Wood turners and machinists need to carry an outside diameter or a wall thickness from the work to a rule, or from a sample to the work. On larger jobs they stop the lathe for every check, so the tool must open and shut quickly, then set finely and keep its setting on the way to the rule. We want an outside spring caliper for this, without a scale, in the trade's 300 mm size (joint to tips).

Users measure behind bowl rims and flanges and at the bottom of narrow grooves. The caliper lives among chips, dust and cutting oil, is wiped with an oily rag, and goes into a shared drawer. It gets squeezed hard and its control gets forced at both ends of its range.

We expect to sell 2,000 a year. The price in the shop allows a factory cost of €25, with first-year tooling included.

| Need | Target or limit |
|---|---|
| Joint to tips | 300 ± 3 mm (trade size) |
| Opening | 0 to at least 280 mm |
| Rim cleared behind nearly closed tips | 80 mm wide, from 25 to 125 mm behind the tips |
| Narrowest groove | 4 mm |
| Setting and repeating a size | within 0.2 mm |
| Change over the whole range | 10 s |
| Closed tips, sideways error | 0.3 mm at most |
| Hand effort to close the legs | 20 N at most |
| Hard squeeze on the legs | 100 N, no lasting bend |
| Fingers forcing a control at either end | 35 N, no damage |
| Shut, in the drawer | within 380 x 180 mm |
| Mass | 220 g at most |
| Factory cost | €25 |

The designer's answer:

**1. What the brief asks of the legs**

A 280 mm opening on 300 mm legs swings each leg 27.8° from closed (sin = 140/300). Straight legs fail here. On a 280 mm round they would cut 16 mm into the work: 140 × (1 − cos 27.8°). The rim behind the tips asks for more room still. So each leg runs straight down from the joint, turns out 32° at a knee and curves back to the tip. With the tips closed, the space between the legs is at least 95 mm wide over the stretch where the 80 mm rim must pass.

The legs are flat bar, 2.9 mm thick and 9.3 mm wide, narrowing to about 2 mm near the tip. The 4 mm groove sets the thickness. Legs 4 mm thick would not enter it, and would add about 49 g, roughly all that the mass limit leaves.

**2. A joint that keeps both legs in one plane**

Two legs lapped on a rivet lie in different planes, so one or both would need a crank to bring the tips together. Instead the legs stand edge to edge on a hardened roller. Each has a round seat, 5 mm in diameter and 1.5 mm deep. The seats are shallower than half the roller, so the inner edges stay 2 mm apart when closed and the legs can rock. The horns above the joint are cut back at 38.5°, which still clears at the widest swing of 31.6°.

The roller's 9 mm flanges hold the legs in plane with 0.02 mm of play. That is as close as I will ask of ground faces, and it is still a weak spot: 0.02 mm over about 8 mm of flange becomes 0.75 mm at a tip 300 mm away.

**3. A spring that pushes about equally at every opening**

A C-shaped band presses inward on a notch in the outer edge of each leg, above the roller's axis. One force does two jobs: it seats the legs and swings the tips apart. As the legs open, the force falls from about 290 N to 90 N, but its lever grows from about 1.9 mm to 5.6 mm. The turning moment therefore stays between about 500 and 820 N·mm. At the knees, 84 mm down, closing takes at most 820/84 = 10 N.

The band is 1.52 mm spring steel, 18.5 mm wide at the crown and 9 mm at the ends. Stress at the crown, tips closed: 290 N × 25.8 mm / 7.12 mm³ = 1,050 MPa. That calls for hardened spring steel.

Wide open, the notch overhangs the bow by only about 0.9 mm. By itself it would let go at a pull of about 75 N, I estimate, and the bow could fly at the user. So a keeper of spring strip hangs on the roller's axle and reaches over the crown. Opening the legs lifts the notches by 5.6 − 1.9 = 3.7 mm, and the bow with them. The keeper therefore stands about 4 mm clear with the tips closed, and less than 1 mm wide open, where the bow must rise 3.6 mm to come out. Below about 95 mm of opening the notches hold alone, but there it takes some 500 N. Two lips, bent down 60°, stop the keeper from swinging off the crown.

The crown can lean about 3 mm sideways, so it cannot centre the keeper. Nor would shoulders on the axle be enough: a cheek of 0.6 mm strip springs 1 mm outward at about 2 N. So each cheek is held on both sides, between a shoulder and the end of the axle, which is rolled over it.

**4. Fine setting, and where to put the screw**

A friction joint set by tapping gives little control over 0.2 mm. I use an M4 x 0.7 screw across the legs, between two posts that swivel so that it stays straight. The spring takes up all backlash, and the 3.6° lead angle locks the nut.

The posts sit 48 mm below the joint. One turn then moves the tips 4.4 to 4.7 mm, and 0.2 mm is about 16° of turn. Posts 90 mm down would be finer, but for 280 mm of opening the longer screw makes the shut caliper about 194 mm wide, too wide for the drawer.

The 90 mm screw gives 48.6 mm of nut travel and opens the tips to 314 mm.

**5. Changing size in ten seconds**

That travel is 69 turns. At two turns a second, a plain nut takes 35 s. So the nut is split lengthwise, and only its first 2.8 mm is threaded. Under load the nose sits in a 45° cone in a loose collar. The cone presses the halves inward with about 2.4 times the axial load, while the thread flanks push them out with 0.58 times.

To slide the nut, the user squeezes the legs and pinches the back of the knurled head. Each half rocks 7° on a flat spring washer until the 1.4 mm slit closes at the back. The noses push the collar away and clear the thread crests by about 0.1 mm, which is tight. Within about 15 mm of closed the legs cannot give the collar room, and the nut must be turned.

**6. Forced controls**

35 N at the rim of the 11.5 mm head is 0.2 N·m. With a friction coefficient of 0.15 in the thread, and none elsewhere, the screw pull is 200 N·mm / 0.42 mm = 480 N.

- Leg at the post hole, tips met: 480 × 48 × 252/300 / 37 mm³ = 520 MPa. Structural steel would yield, so the legs are 42CrMo4, hardened and tempered.
- Hollow tail of a post: 480 × 5.45/3.5 = 750 N on 3.0 mm², 250 MPa in S355.
- Screw: 480 / 8.8 mm² = 55 MPa, so soft C10C serves, and it can be staked.

At the end stop the thrust no longer closes the nut. The flanks push the noses out with 0.58 × 480 = 280 N, the bow holds 2.4 × 500/38 = 32 N and the thin washer little more, so against a flat stop the nut would jump the thread. The stop therefore has a 60° cone, which spreads the back of the head and so closes the noses. The halves rock on the washer, 7.85 mm from the thread and 5.65 mm from the cone, so the cone must push with 280 × 7.85/5.65 = 390 N. With friction it gives 1.26 × 480 = 600 N. Without friction it gives 830 N and the thread answers with 600 N. The washer then holds the halves together against (830 + 600)/π = 455 N, which is 390 MPa on its 1.17 mm² of hardened strip.

**7. Making 2,000 a year for €25**

A forging die at an assumed €15,000 would add €7.50 to each caliper in the first year. Flat pieces are therefore laser cut and most round ones turned.

| Piece | Material | Process and what it asks |
|---|---|---|
| Leg (2) | 42CrMo4 | Laser cut, hole reamed, seat milled, tips hardened, faces ground, edges polished; plate thicker than 2.9 mm |
| Fulcrum roller | C45 | Turned with its axle, waist and flanges hardened, waist ground; hollow ends left soft enough to roll over |
| Bow spring | Spring steel | Laser cut, rolled less than 19° further than it sits (see 9), hardened, blackened, polished bright outside; no plating |
| Bow keeper | Spring steel | Laser cut as a cross, its four arms bent down, hardened |
| Anchor and guide post | S355 | Turned, cross-drilled; tail soft enough to roll over |
| Adjusting screw | C10C | Wire cut, thread rolled, end staked; one diameter throughout |
| Cone collar | C45 | Turned, socket bored, hardened |
| Nut half (2) | S235 | One blank for both: turned, knurled, tapped, then slit |
| Nut washer | Spring steel | Laser cut from hardened strip |
| End stop | 11SMnPb30 | Turned with a 60° cone, drilled and tapped blind |

Bought: two ISO 7089 M3 washers, one behind each post.

**8. Order of assembly**

1. Lay the nut washer in the slit blank, fold the lip over it, and part the halves off their stub. The stub keeps the two threads in step.
2. Rivet each post into its leg over a washer. The pin is 0.05 mm longer than the leg is thick, so the post still swivels.
3. Screw the adjusting screw into the anchor post and stake it.
4. Set the roller in the left seat, pass the guide post over the screw, and close the right seat on the roller.
5. Swing the legs wide and spring the bow into the notches. Set the keeper over the crown, spring its cheeks over the ends of the roller's axle, and roll both ends over at once.
6. Squeeze the legs; slide on the collar, then the nut, nose first.
7. Screw on the end stop, cone first, with thread locker.
8. Close the tips with the nut, set them in line by hand, dress them, and oil the joint and screw.

**9. Check against the brief**

- Joint to tips: met, 300 mm.
- Opening: met, 0 to 314 mm.
- Rim: met, 95 mm at the narrowest place.
- Groove: met; the legs are 2.9 mm thick, and their play at the joint lets the groove bring the tips into line. With that play taken up, tips within 0.3 mm of line need 2.9 + 0.3 = 3.2 mm.
- Setting within 0.2 mm: to be tested. A 0.5 N drag springs the legs at least 0.15 mm, so it needs a light touch.
- Change in 10 s: to be tested; the last 15 mm must be turned.
- Tips in line within 0.3 mm: missed; the play at the joint lets each tip wander 0.75 mm. Hand setting trues the legs but cannot remove the play. One flange must become a loose ring, pressed on the legs by a spring washer; its force has to be worked out, as its friction adds to the closing effort.
- Closing effort: met at the knees, 10 N plus a little friction. Squeezed up at the posts it takes 18 N, and friction at the roller adds about 0.15 × 210 × 2.5/44 = 2 N, which reaches the limit. The bow must therefore be rolled less than 19° further than it sits; how much less depends on the loose ring's friction.
- 100 N squeeze: met; with the tips closed, 100 × 84 × 216/300 / 41.8 mm³ = 145 MPa, where the hardened and tempered 42CrMo4 yields at about 900 MPa.
- Forced control: to be tested. The stresses above stay below yield, and at the end stop the cone pushes with 600 N where 390 N keeps the nut in its thread, but the grip of the staked screw end is unproven.
- Drawer: met, about 335 x 160 mm.
- Mass: met, about 170 g.
- Cost: not costed. Laser cutting, turning and bought washers serve it, but pieces, assembly and first-year tooling have to be priced against the €25 before release.
- Chips, dust and cutting oil: to be tested; a chip in the collar's cone or the thread could keep the nut from closing.

The keeper leaves the bow too little room to rise out of its notches when wide open, but a hard pull has yet to prove it.

Rust is still open: the steel is kept from it mainly by the user's oily rag. The buyer must be asked whether that is enough; if not, the bare pieces need a protective finish.

**10. Next**

The model that follows lacks the loose ring that takes up the joint's play, and its bow is still rolled the full 19°. Both hold up its release, and so do the costing, the buyer's answer on rust and these trials:

1. Pull on the bow, wide open.
2. Force the nut against the end stop, and at the other end with the tips met.
3. Measure the closed tips, once the play is taken up.
4. Set and repeat sizes, and time a change over the whole range, with the screw clean and then with chips and oil on it.

design.py (build123d, millimetres) builds the pieces and their assembly, and ends with product, the parts list, where each made piece names the folder of its shop programs. Its other words: bodies: what moves as one, the first standing still; joins: how the copies of a body hold; joints: a tree, each at 0 in the pose drawn; holds_by: the pair that keeps a setting, or hand, or load; flexible: thin and springy; stops: copies that meet at the end of a range; loops: pins that close a linkage; springs: their two ends; order: each copy with the way it comes from, and how far; show: about six seconds of the product at work; stands: false if it is held, hung or bolted down; set: formed after fitting; yearly: how many are made in a year; spec: the ratings, loads, sizes and flows of such a product.

FILE: design.py
"""Outside spring caliper, 300 mm, with a quick-release nut."""
from math import asin, cos, degrees, radians, tan

from build123d import *


# Leg, drawn with the tips closed: origin on the pivot, x outward, y up
SIZE = 300
LEG_W = 9.3
LEG_T = 2.9
INNER = 1  # pivot to the inner edge of the shank
OUTER = INNER + LEG_W
SHANK = 84
KNEE_R, KNEE_ANGLE = 48, 32
OUTER_BOW = (83, 83, 53)  # straight arm, then radius and angle of the bow's first arc
INNER_BOW = (82, 83, 36)
TIP_R = 0.4
BEVEL = (4.5, 1.8)  # end of the tip's bevel, from the tip
HORN_H, HORN_ANGLE, HORN_R = 13, 38.5, 0.4
NOTCH_X, NOTCH_R = 7.6, 0.4
NOTCH_ROOT, NOTCH_MOUTH = (-0.1, 1.9), (-0.1, 4.5)
POST_AT = (INNER + LEG_W / 2, -48)
POST_HOLE = 4.5
OPENING = 12.4  # each leg, from closed

# Fulcrum roller
FLANGE_D, FLANGE_T, FLANGE_CONE = 9, 1.1, 0.4
SEAT_D = 5
PLAY = 0.05  # running fits
SIDE_PLAY = 0.02
WAIST_D, WAIST_L = SEAT_D - PLAY, LEG_T + SIDE_PLAY

# Bow spring
BOW_R, BOW_T = 13.5, 1.52
CROWN_W, END_W = 18.5, 9
SLOT_W, SLOT_DEPTH = LEG_T + 0.2, 0.8
BOW_PRELOAD = 19  # degrees that the band is rolled further than it sits: 290 N closed, 90 N wide open

# Bow keeper, on the roller's axle
AXLE_D = 5
KEEPER_W, KEEPER_T = 6, 0.6
KEEPER_H = 32.6  # axle to the underside: opening the legs lifts the crown to about 32
KEEPER_GAP = CROWN_W + 0.5  # between the cheeks
AXLE_L = KEEPER_GAP - 2 * PLAY  # between the shoulders, which centre the keeper
KEEPER_FLAT, KEEPER_LIP, KEEPER_ANGLE = 17.8, 10, 60

# Screw and end stop: ISO metric M4 x 0.7
THREAD, PITCH = 4, 0.7
CLEAR_D, GUIDE_D = 4.2, 4.4  # holes in the collar and the guide post
SCREW_L = 90
STAKE_D, STAKE_H, STAKE_SUNK = 4.6, 0.3, 0.8  # the staked end lies within the round of the post
STOP_D, STOP_L = 6.5, 8
STOP_NOSE_D, STOP_ANGLE = 5, 30  # a blunter cone might not hold the nut closed, a sharper one strains its washer
STOP_GRIP, STOP_TAP, STOP_DRILL = 4.9, 5.5, 6.6
CHAMFER, DRILL_POINT = 0.3, 140

# Posts
POST_D, POST_H = 7, 8
SCREW_H = 4  # above the face of the leg
SINK_D = 5.6
PIN_PLAY = 0.03
PIN_D, PIN_L = POST_HOLE - PIN_PLAY, LEG_T + PLAY  # the pin's shoulder keeps the washer off the leg
BACK_D, BACK_BORE, BACK_T = 7, 3.2, 0.5  # ISO 7089 M3 washer
TAIL_D, TAIL_BORE = 3.1, 2.4  # hollow, so that it rolls over long before pin or cross hole yields
RIVET_D, RIVET_H, RIVET_R = 4.6, 0.4, 0.3

# Cone collar
COLLAR_D, COLLAR_L = 7.5, 8
COLLAR_NOSE_D, COLLAR_CONE_L = 5.2, 5
SOCKET_D, CONE_ANGLE = 7, 22.5  # one cone out to the mouth: the opening nut pushes the collar off

# Nut, from its nose
BODY_D, BODY_L = 6, 8.5
HEAD_D, HEAD_L, HEAD_CHAMFER = 11.5, 6.4, 0.5
NUT_L = BODY_L + HEAD_L
KNURL_TEETH, KNURL_DEPTH, KNURL_ANGLE = 36, 0.3, 30
NOSE_D, NOSE_THREAD = 4.6, 4 * PITCH
BORE_D, REAR_D, REAR_L = 4.5, 5.6, 4.4  # room for the screw when the halves rock
SLIT = 1.4  # one saw cut; it closes at the back of the head when the halves are pinched
LIP_D, LIP_EDGE_D, LIP_T, RECESS_D = 11.3, 8.6, 0.6, 10.3
RELIEF_ARC, RELIEF_W, RELIEF_DEPTH = 110, 2.1, 0.4  # room for the washer to bend across the slit
WASHER_D, WASHER_BORE, WASHER_T = 10, 6.1, 0.3  # the ring round both bodies keeps the halves together
WASHER_Z = BODY_L + LIP_T
FLOOR_Z = WASHER_Z + WASHER_T
NUT_TURN = 20  # the slit lies along the top and bottom of the nut

# Worked out
SPRING_SEAT = Vector(NOTCH_X, NOTCH_ROOT[1]).rotate(Axis.Z, OPENING)
BOW_GAP = degrees(asin(SPRING_SEAT.X / BOW_R))  # half the angle between the floors of the slots
BOW_END = BOW_GAP - degrees(SLOT_DEPTH / BOW_R)
BOW_Y = SPRING_SEAT.Y + BOW_R * cos(radians(BOW_GAP))
POST = Vector(POST_AT).rotate(Axis.Z, OPENING)
NOSE_L = (BODY_D - NOSE_D) / 2 / tan(radians(CONE_ANGLE))
SOCKET_L = (SOCKET_D - CLEAR_D) / 2 / tan(radians(CONE_ANGLE))
COLLAR_FACE_D = COLLAR_NOSE_D - 2 * CHAMFER
COLLAR_X = POST.X + POST_D / 2 - (SINK_D - COLLAR_FACE_D) / 2
NUT_X = COLLAR_X + COLLAR_L - (SOCKET_D - NOSE_D) / 2 / tan(radians(CONE_ANGLE))
STAKE_SINK_D = STAKE_D + 2 * STAKE_SUNK
SCREW_X = -POST.X - POST_D / 2 + STAKE_SUNK
STOP_POINT = (THREAD - PITCH) / 2 / tan(radians(DRILL_POINT / 2))
TAIL_POINT = TAIL_BORE / 2 / tan(radians(DRILL_POINT / 2))
STOP_X = SCREW_X + SCREW_L - STOP_GRIP
STOP_CONE_L = (STOP_D - STOP_NOSE_D) / 2 / tan(radians(STOP_ANGLE))
STOP_ENTRY = (REAR_D - STOP_NOSE_D) / 2 / tan(radians(STOP_ANGLE))  # the cone goes this far into the back of the nut
LOW = (Align.CENTER, Align.CENTER, Align.MIN)


def leg_edge(x, knee_r, bow, end):
    """One edge from the shank to the tip: knee, arm and the two arcs of the bow."""
    arm_l, bow_r, bow_angle = bow
    knee = JernArc((x, -SHANK), (0, -1), knee_r, KNEE_ANGLE)
    arm = PolarLine(knee @ 1, arm_l, KNEE_ANGLE - 90)
    first = JernArc(arm @ 1, arm % 1, bow_r, -bow_angle)
    return [knee, arm, first, TangentArc(first @ 1, end, tangent=first % 1)]


def leg_outline():
    """The flat shape of a leg, without its seat and hole."""
    heel, toe, bevel = (TIP_R, -SIZE - TIP_R), (TIP_R, TIP_R - SIZE), (BEVEL[0], BEVEL[1] - SIZE)
    slope_y = HORN_H - LEG_W / tan(radians(HORN_ANGLE))
    with BuildSketch() as outline:
        with BuildLine():
            Polyline((INNER, -SHANK), (INNER, slope_y), (OUTER, HORN_H), (OUTER, NOTCH_MOUTH[1]), (NOTCH_X, NOTCH_ROOT[1]),
                     (NOTCH_X, NOTCH_ROOT[0]), (OUTER, NOTCH_MOUTH[0]), (OUTER, -SHANK))
            add(leg_edge(OUTER, KNEE_R, OUTER_BOW, heel) + leg_edge(INNER, KNEE_R + LEG_W, INNER_BOW, bevel))
            ThreePointArc(heel, (0, -SIZE), toe)
            Line(toe, bevel)
        make_face()
        fillet(outline.vertices().sort_by(Axis.Y)[-1], HORN_R)
        fillet(outline.vertices().filter_by_position(Axis.X, NOTCH_X - 0.01, NOTCH_X + 0.01), NOTCH_R)
    return outline.sketch


def make_leg():
    outline = leg_outline()
    with BuildPart() as leg:
        extrude(outline, LEG_T / 2, both=True)
        Hole(SEAT_D / 2)  # seat for the roller
        with Locations(POST_AT):
            Hole(POST_HOLE / 2)
    return leg.part


def make_fulcrum_roller():
    """Its hollow ends are rolled over the cheeks of the keeper, as the posts' tails are over their washers."""
    waist, rim = WAIST_L / 2, WAIST_L / 2 + FLANGE_T
    shoulder, seat = AXLE_L / 2, KEEPER_GAP / 2 + KEEPER_T
    end = seat + RIVET_H
    with BuildPart() as roller:
        with BuildSketch(Plane.XZ):
            Polygon((0, 0), (WAIST_D / 2, 0), (WAIST_D / 2, waist), (FLANGE_D / 2, waist), (FLANGE_D / 2, rim),
                    (AXLE_D / 2, rim + FLANGE_CONE), (AXLE_D / 2, shoulder), (TAIL_D / 2, shoulder), (TAIL_D / 2, seat),
                    (RIVET_D / 2, seat), (RIVET_D / 2, end), (TAIL_BORE / 2, end), (TAIL_BORE / 2, shoulder),
                    (0, shoulder - TAIL_POINT), align=None)
            mirror(about=Plane.XZ)
        revolve()
        for side in (0, -1):
            fillet(roller.faces().sort_by(Axis.Z)[side].edges(), RIVET_R)
    return roller.part


def make_bow_spring():
    """Presses the notches together above the roller: this seats the legs and swings the tips apart."""
    crown, ends = BOW_R + BOW_T / 2, -(BOW_R + BOW_T / 2) * cos(radians(BOW_END))
    with BuildPart() as bow:
        with BuildSketch(Plane.XZ.rotated((0, 0, BOW_END - 90))):
            with Locations((crown, 0)):
                Rectangle(BOW_T, CROWN_W)
        revolve(revolution_arc=360 - 2 * BOW_END)
        with BuildSketch(Plane.YZ):  # the band narrows from the crown to the ends
            Polygon((ends, END_W / 2), (crown, CROWN_W / 2), (crown, CROWN_W), (-2 * crown, CROWN_W), (-2 * crown, END_W / 2), align=None)
            mirror(about=Plane.XZ)
        extrude(amount=2 * crown, both=True, mode=Mode.SUBTRACT)
        with BuildSketch(Plane.XZ.rotated((0, 0, -BOW_GAP - 90))):  # slots that straddle the legs
            with Locations((crown, 0)):
                Rectangle(2 * BOW_T, SLOT_W)
        revolve(revolution_arc=2 * BOW_GAP, mode=Mode.SUBTRACT)
    return bow.part


def make_bow_keeper():
    """Keeps the bow in its notches when the legs are wide. Two arms of the cross are cheeks that hang on the roller's axle;
    the other two are lips that stop it from swinging off the crown."""
    top, cheek = KEEPER_H + KEEPER_T, KEEPER_GAP / 2
    end = Vector(KEEPER_LIP, 0).rotate(Axis.Z, -KEEPER_ANGLE) + Vector(KEEPER_FLAT / 2, KEEPER_H)
    skin = Vector(0, KEEPER_T).rotate(Axis.Z, -KEEPER_ANGLE)
    with BuildPart() as keeper:
        with BuildSketch(Plane.YZ):  # cheeks
            Polygon((KEEPER_H, 0), (KEEPER_H, cheek), (-KEEPER_W / 2, cheek), (-KEEPER_W / 2, cheek + KEEPER_T),
                    (top, cheek + KEEPER_T), (top, 0), align=None)
            mirror(about=Plane.XZ)
        extrude(amount=KEEPER_W / 2, both=True)
        fillet(keeper.edges().filter_by(Axis.Z).sort_by(Axis.Y)[:4], KEEPER_W / 3)
        with BuildSketch(Plane.XY):  # lips
            Polygon((0, KEEPER_H), (KEEPER_FLAT / 2, KEEPER_H), (end.X, end.Y), (end.X + skin.X, end.Y + skin.Y),
                    (KEEPER_FLAT / 2 + KEEPER_T * tan(radians(KEEPER_ANGLE / 2)), top), (0, top), align=None)
            mirror(about=Plane.YZ)
        extrude(amount=KEEPER_W / 2, both=True)
        Hole((TAIL_D + PLAY) / 2)
    return keeper.part


def post(cross_d, sink_d, side, tail=None):
    """A swivel post, its shoulder on z = 0, with a cross hole along x that is countersunk on one side.
    Its hollow tail is rolled over a washer behind the leg."""
    end_d, end_l = (TAIL_D, tail) if tail else (RIVET_D, RIVET_H)
    seat, end = -PIN_L - BACK_T, -PIN_L - BACK_T - end_l
    with BuildPart() as stud:
        Cylinder(POST_D / 2, POST_H, align=LOW)
        chamfer(stud.faces().sort_by(Axis.Z)[-1].edges(), CHAMFER)
        with BuildSketch(Plane.XZ):  # swivel pin and tail
            Polygon((0, 0), (0, TAIL_POINT - PIN_L), (TAIL_BORE / 2, -PIN_L), (TAIL_BORE / 2, end), (end_d / 2, end), (end_d / 2, seat),
                    (TAIL_D / 2, seat), (TAIL_D / 2, -PIN_L), (PIN_D / 2, -PIN_L), (PIN_D / 2, 0), align=None)
        revolve()
        if not tail:
            fillet(stud.faces().sort_by(Axis.Z)[0].edges(), RIVET_R)
        with Locations(Plane((side * POST_D / 2, 0, SCREW_H), z_dir=(side, 0, 0))):
            CounterSinkHole(cross_d / 2, sink_d / 2, POST_D, counter_sink_angle=90)
    return stud.part


def make_anchor_post(tail=None):
    return post(THREAD, STAKE_SINK_D, -1, tail)


def make_guide_post(tail=None):
    return post(GUIDE_D, SINK_D, 1, tail)


def make_post_washer():
    # ISO 7089 M3
    with BuildPart() as washer:
        Cylinder(BACK_D / 2, BACK_T, align=LOW)
        Hole(BACK_BORE / 2)
    return washer.part


def make_adjusting_screw():
    with BuildPart() as screw:
        Cylinder(THREAD / 2, SCREW_L, align=LOW)
        chamfer(screw.faces().sort_by(Axis.Z)[-1].edges(), CHAMFER)
        Cone(STAKE_D / 2, THREAD / 2, STAKE_H, align=LOW)  # staked end
    return screw.part


def make_cone_collar():
    with BuildPart() as collar:
        with BuildSketch(Plane.XZ):
            Polygon((CLEAR_D / 2, 0), (COLLAR_FACE_D / 2, 0), (COLLAR_NOSE_D / 2, CHAMFER), (COLLAR_D / 2, COLLAR_CONE_L),
                    (COLLAR_D / 2, COLLAR_L), (SOCKET_D / 2, COLLAR_L), (CLEAR_D / 2, COLLAR_L - SOCKET_L), align=None)
        revolve()
    return collar.part


def nut_half(lip):
    """Half a nut on the +y side of the slit; lip is the section of the rim that holds the washer.
    Both halves are sawn from one tapped blank, so they share its thread. Only the nose is threaded, and under load
    the collar's cone closes it on the screw. With the legs squeezed, pinching the head rocks the halves about the
    washer: their noses push the collar off and lift clear of the thread, so the nut slides."""
    with BuildPart() as half:
        with BuildSketch(Plane.XZ):
            Polygon((THREAD / 2, 0), (NOSE_D / 2, 0), (BODY_D / 2, NOSE_L), (BODY_D / 2, FLOOR_Z), (RECESS_D / 2, FLOOR_Z), *lip,
                    (LIP_D / 2, FLOOR_Z), (HEAD_D / 2, FLOOR_Z), (HEAD_D / 2, NUT_L - HEAD_CHAMFER), (HEAD_D / 2 - HEAD_CHAMFER, NUT_L),
                    (REAR_D / 2, NUT_L), (REAR_D / 2, NUT_L - REAR_L), (BORE_D / 2, NUT_L - REAR_L), (BORE_D / 2, NOSE_THREAD),
                    (THREAD / 2, NOSE_THREAD), align=None)
        revolve()
        with BuildSketch(Plane.XY.offset(FLOOR_Z)):  # the washer is gripped only on a land in the middle of each half
            for middle in (0, 180):
                with BuildLine(mode=Mode.PRIVATE) as path:
                    CenterArc((0, 0), (BODY_D + RECESS_D) / 4, middle - RELIEF_ARC / 2, RELIEF_ARC)
                SlotArc(path.edge(), RELIEF_W)
        extrude(amount=RELIEF_DEPTH, dir=(0, 0, 1), mode=Mode.SUBTRACT)
        split(bisect_by=Plane.ZX.offset(SLIT / 2))
        for hand in (1, -1):  # diamond knurl
            with Locations((0, 0, (FLOOR_Z + NUT_L) / 2)), PolarLocations(HEAD_D / 2 - KNURL_DEPTH, KNURL_TEETH):
                with Locations(Rot(hand * KNURL_ANGLE, 0, -45)):
                    Box(2 * KNURL_DEPTH, 2 * KNURL_DEPTH, HEAD_L, align=(Align.MIN, Align.MIN, Align.CENTER), mode=Mode.SUBTRACT)
    return half.part


def make_nut_half():
    """The lip is folded in to a stop, flat on the washer's rim, and pinches it on the land."""
    return nut_half([(WASHER_D / 2, WASHER_Z), (LIP_EDGE_D / 2, WASHER_Z), (LIP_EDGE_D / 2, BODY_L),
                     (LIP_D / 2 - CHAMFER, BODY_L), (LIP_D / 2, BODY_L + CHAMFER)])


def make_nut_washer():
    # Hinge and return spring of the nut halves, of hardened strip
    with BuildPart() as washer:
        Cylinder(WASHER_D / 2, WASHER_T, align=LOW)
        Hole(WASHER_BORE / 2)
    return washer.part


def make_end_stop():
    core = (THREAD - PITCH) / 2
    with BuildPart() as stop:
        Cone(STOP_NOSE_D / 2, STOP_D / 2, STOP_CONE_L, align=LOW)  # spreads the back of the nut, and so closes its noses
        with Locations((0, 0, STOP_CONE_L)):
            Cylinder(STOP_D / 2, STOP_L - STOP_CONE_L, align=LOW)
        chamfer(stop.faces().sort_by(Axis.Z)[-1].edges(), CHAMFER)
        with BuildSketch(Plane.XZ):  # blind thread
            Polygon((0, 0), (THREAD / 2, 0), (THREAD / 2, STOP_TAP), (core, STOP_TAP), (core, STOP_DRILL),
                    (0, STOP_DRILL + STOP_POINT), align=None)
        revolve(mode=Mode.SUBTRACT)
    return stop.part


PIVOT_Z = (SIZE + TIP_R) * cos(radians(OPENING))
FRONT = Pos(0, 0, PIVOT_Z) * Rot(90, 0, 0)
SCREW_Y, SCREW_Z = -LEG_T / 2 - SCREW_H, PIVOT_Z + POST.Y


def on_screw(x, turn=0):
    return Pos(x, SCREW_Y, SCREW_Z) * Rot(0, 90, 0) * Rot(0, 0, turn)


if __name__ == "__main__":
    leg, half = make_leg(), make_nut_half()
    assembly = Compound(children=[
        FRONT * Rot(0, 0, -OPENING) * Rot(0, 180, 0) * leg,  # Leg-1
        FRONT * Rot(0, 0, OPENING) * leg,  # Leg-2
        FRONT * make_fulcrum_roller(),  # Fulcrum roller-1
        FRONT * Pos(0, BOW_Y) * make_bow_spring(),  # Bow spring-1
        FRONT * make_bow_keeper(),  # Bow keeper-1
        FRONT * Pos(-POST.X, POST.Y, LEG_T / 2) * make_anchor_post(),  # Anchor post-1
        FRONT * Pos(POST.X, POST.Y, LEG_T / 2) * make_guide_post(),  # Guide post-1
        *[FRONT * Pos(x, POST.Y, LEG_T / 2 - PIN_L - BACK_T) * make_post_washer() for x in (-POST.X, POST.X)],  # Post washer
        on_screw(SCREW_X) * make_adjusting_screw(),  # Adjusting screw-1
        on_screw(COLLAR_X) * make_cone_collar(),  # Cone collar-1
        on_screw(NUT_X, NUT_TURN) * half,  # Nut half-1
        on_screw(NUT_X, NUT_TURN + 180) * half,  # Nut half-2
        on_screw(NUT_X + WASHER_Z) * make_nut_washer(),  # Nut washer-1
        on_screw(STOP_X) * make_end_stop(),  # End stop-1
    ])

CLOSE_MM = 2 * (POST_AT[0] - POST.X)  # nut travel until the tips meet
OPEN_MM = STOP_X + STOP_ENTRY - NUT_X - NUT_L  # and until it meets the end stop
WIDEST = degrees(asin((POST.X + OPEN_MM / 2) / POST.length) - asin(POST.X / POST.length))
KNEE = Vector(OUTER, -SHANK).rotate(Axis.Z, OPENING)
TURN = 360 / PITCH  # degrees of the nut for a millimetre


def thread(male, start, end):
    return [{"male": male, "d": THREAD, "pitch": PITCH, "from": start, "to": end}]


product = {
    "name": "Outside spring caliper, 300 mm",
    "yearly": 2000,
    "pieces": {
        "Leg": {"folder": "leg", "material": "alloy steel 42CrMo4", "finish": "polished steel"},
        "Fulcrum roller": {"folder": "fulcrum_roller", "material": "steel C45", "finish": "steel", "set": True},
        "Bow spring": {"folder": "bow_spring", "material": "spring steel", "finish": "steel", "inside": "blackened steel"},
        "Bow keeper": {"folder": "bow_keeper", "material": "spring steel", "finish": "steel"},
        "Anchor post": {"folder": "anchor_post", "material": "structural steel S355", "finish": "steel", "set": True,
                        "threads": thread(False, [-POST_D / 2, 0, SCREW_H], [POST_D / 2, 0, SCREW_H])},
        "Guide post": {"folder": "guide_post", "material": "structural steel S355", "finish": "steel", "set": True},
        "Post washer": {"bought": "ISO7089 M3"},
        "Adjusting screw": {"folder": "adjusting_screw", "material": "cold-heading steel C10C", "finish": "blackened steel", "set": True,
                            "threads": thread(True, [0, 0, STAKE_H], [0, 0, SCREW_L])},
        "Cone collar": {"folder": "cone_collar", "material": "steel C45", "finish": "steel"},
        "Nut half": {"folder": "nut_half", "material": "mild steel S235", "finish": "steel", "set": True,
                     "threads": thread(False, [0, 0, 0], [0, 0, NOSE_THREAD])},
        "Nut washer": {"folder": "nut_washer", "material": "spring steel", "finish": "steel", "flexible": True},
        "End stop": {"folder": "end_stop", "material": "free-cutting steel 11SMnPb30", "finish": "steel",
                     "threads": thread(False, [0, 0, 0], [0, 0, STOP_TAP])},
    },
    "bodies": {
        # The bow doesn't touch the other two; all stay midway between the legs
        "fulcrum": ["Fulcrum roller-1", "Bow spring-1", "Bow keeper-1"],
        "left leg": ["Leg-1"],
        "right leg": ["Leg-2"],
        "screw": ["Anchor post-1", "Post washer-1", "Adjusting screw-1", "End stop-1"],
        "guide": ["Guide post-1", "Post washer-2", "Cone collar-1"],  # the collar is loose on the screw and turns with the nut
        "nut": ["Nut half-1", "Nut half-2", "Nut washer-1"],
    },

    "joins": [
        ["Anchor post-1", "Post washer-1", "stake"], ["Guide post-1", "Post washer-2", "stake"],
        ["Adjusting screw-1", "Anchor post-1", "stake"],
        ["End stop-1", "Adjusting screw-1", "glue"],  # screwed on with thread locker, so that the nut can't drive it off
        ["Nut half-1", "Nut washer-1", "stake"], ["Nut half-2", "Nut washer-1", "stake"],  # a folded lip
        # The ends spring over the horns and catch under them, in the notches, where they rock
        ["Bow spring-1", "Leg-1", "snap"], ["Bow spring-1", "Leg-2", "snap"],
        ["Bow keeper-1", "Fulcrum roller-1", "stake"],  # the cheeks spring over the ends of the axle, which are then rolled over
    ],
    "joints": [
        *[{"name": leg, "type": "hinge", "on": "fulcrum", "moves": leg, "at": [0, 0, PIVOT_Z], "axis": [0, way, 0],
           "range": [-OPENING, WIDEST]} for leg, way in (("left leg", 1), ("right leg", -1))],
        {"name": "swivel", "type": "hinge", "on": "left leg", "moves": "screw", "at": [-POST.X, 0, SCREW_Z], "axis": [0, -1, 0],
         "range": [-OPENING, WIDEST]},
        {"name": "nut", "type": "screw", "on": "screw", "moves": "nut", "at": [NUT_X, SCREW_Y, SCREW_Z], "axis": [1, 0, 0],
         "pitch": PITCH, "range": [CLOSE_MM * TURN, OPEN_MM * TURN], "holds_by": ["Nut half-1", "Adjusting screw-1"]},
        {"name": "guide", "type": "slide", "on": "screw", "moves": "guide", "at": [POST.X, SCREW_Y, SCREW_Z], "axis": [1, 0, 0],
         "range": [CLOSE_MM, OPEN_MM]},
    ],
    "loops": [{"between": ["right leg", "guide"], "at": [POST.X, 0, SCREW_Z], "axis": [0, -1, 0]},
              # No pin: the bow presses post, collar and nut together, and squeezing the legs parts them
              {"between": ["guide", "nut"], "at": [NUT_X, SCREW_Y, SCREW_Z], "axis": [1, 0, 0]}],
    "stops": [{"joint": "nut", "at": CLOSE_MM * TURN, "between": ["Leg-1", "Leg-2"]},
              {"joint": "nut", "at": OPEN_MM * TURN, "between": ["Nut half-1", "End stop-1"]}],
    "springs": [{"copy": "Bow spring-1", "from": ["left leg", [-SPRING_SEAT.X, 0, PIVOT_Z + SPRING_SEAT.Y]],
                 "to": ["right leg", [SPRING_SEAT.X, 0, PIVOT_Z + SPRING_SEAT.Y]]}],
    "order": [
        {"put": ["Leg-1"]},
        {"put": ["Anchor post-1"], "from": [0, -1, 0], "travel": 10},
        {"put": ["Post washer-1"], "from": [0, 1, 0], "travel": 5},
        {"put": ["Adjusting screw-1"], "from": [1, 0, 0], "travel": POST_D + 1},
        {"put": ["Fulcrum roller-1"], "from": [1, 0, 0], "travel": 10},
        {"group": "right leg", "steps": [{"put": ["Leg-2"]}, {"put": ["Guide post-1"], "from": [0, -1, 0], "travel": 10},
                                         {"put": ["Post washer-2"], "from": [0, 1, 0], "travel": 5}]},
        {"put": ["@right leg"], "from": [1, 0, 0], "travel": 70},
        {"put": ["Bow spring-1"], "from": [0, 0, 1], "travel": 20},  # fitted with the legs swung wide, so that it isn't overspread
        {"put": ["Bow keeper-1"], "from": [0, 0, 1], "travel": 40},
        {"put": ["Cone collar-1"], "from": [1, 0, 0], "travel": 95},
        # The two halves go through the washer as one slit blank, and are parted off its stub once the lip is folded
        {"group": "nut", "steps": [{"put": ["Nut washer-1"]}, {"put": ["Nut half-1", "Nut half-2"], "from": [1, 0, 0], "travel": 15}]},
        {"put": ["@nut"], "from": [1, 0, 0], "travel": 110},  # pinched open, with the legs squeezed
        {"put": ["End stop-1"], "from": [1, 0, 0], "travel": 110},  # then the tips are closed by the nut and set in line
    ],
    "show": [{"move": {"nut": CLOSE_MM * TURN}, "seconds": 1.8}, {"move": {"nut": OPEN_MM * TURN}, "seconds": 3},
             {"move": {"nut": 0}, "seconds": 1.7}],
    "stands": False,
    "spec": {"size": [245, None, 329], "grams": 180,
             "work": [{"drive": "nut", "by": "finger", "out": "right leg", "travel": 30, "newtons": 300}],
             "loads": [{"joint": "nut", "newton_metres": 0.2},  # fingers, hard against either stop
                       {"on": "Leg-2", "newtons": 100, "way": [-1, 0, 0], "at": [KNEE.X, 0, PIVOT_Z + KNEE.Y]}]},  # a full squeeze
}
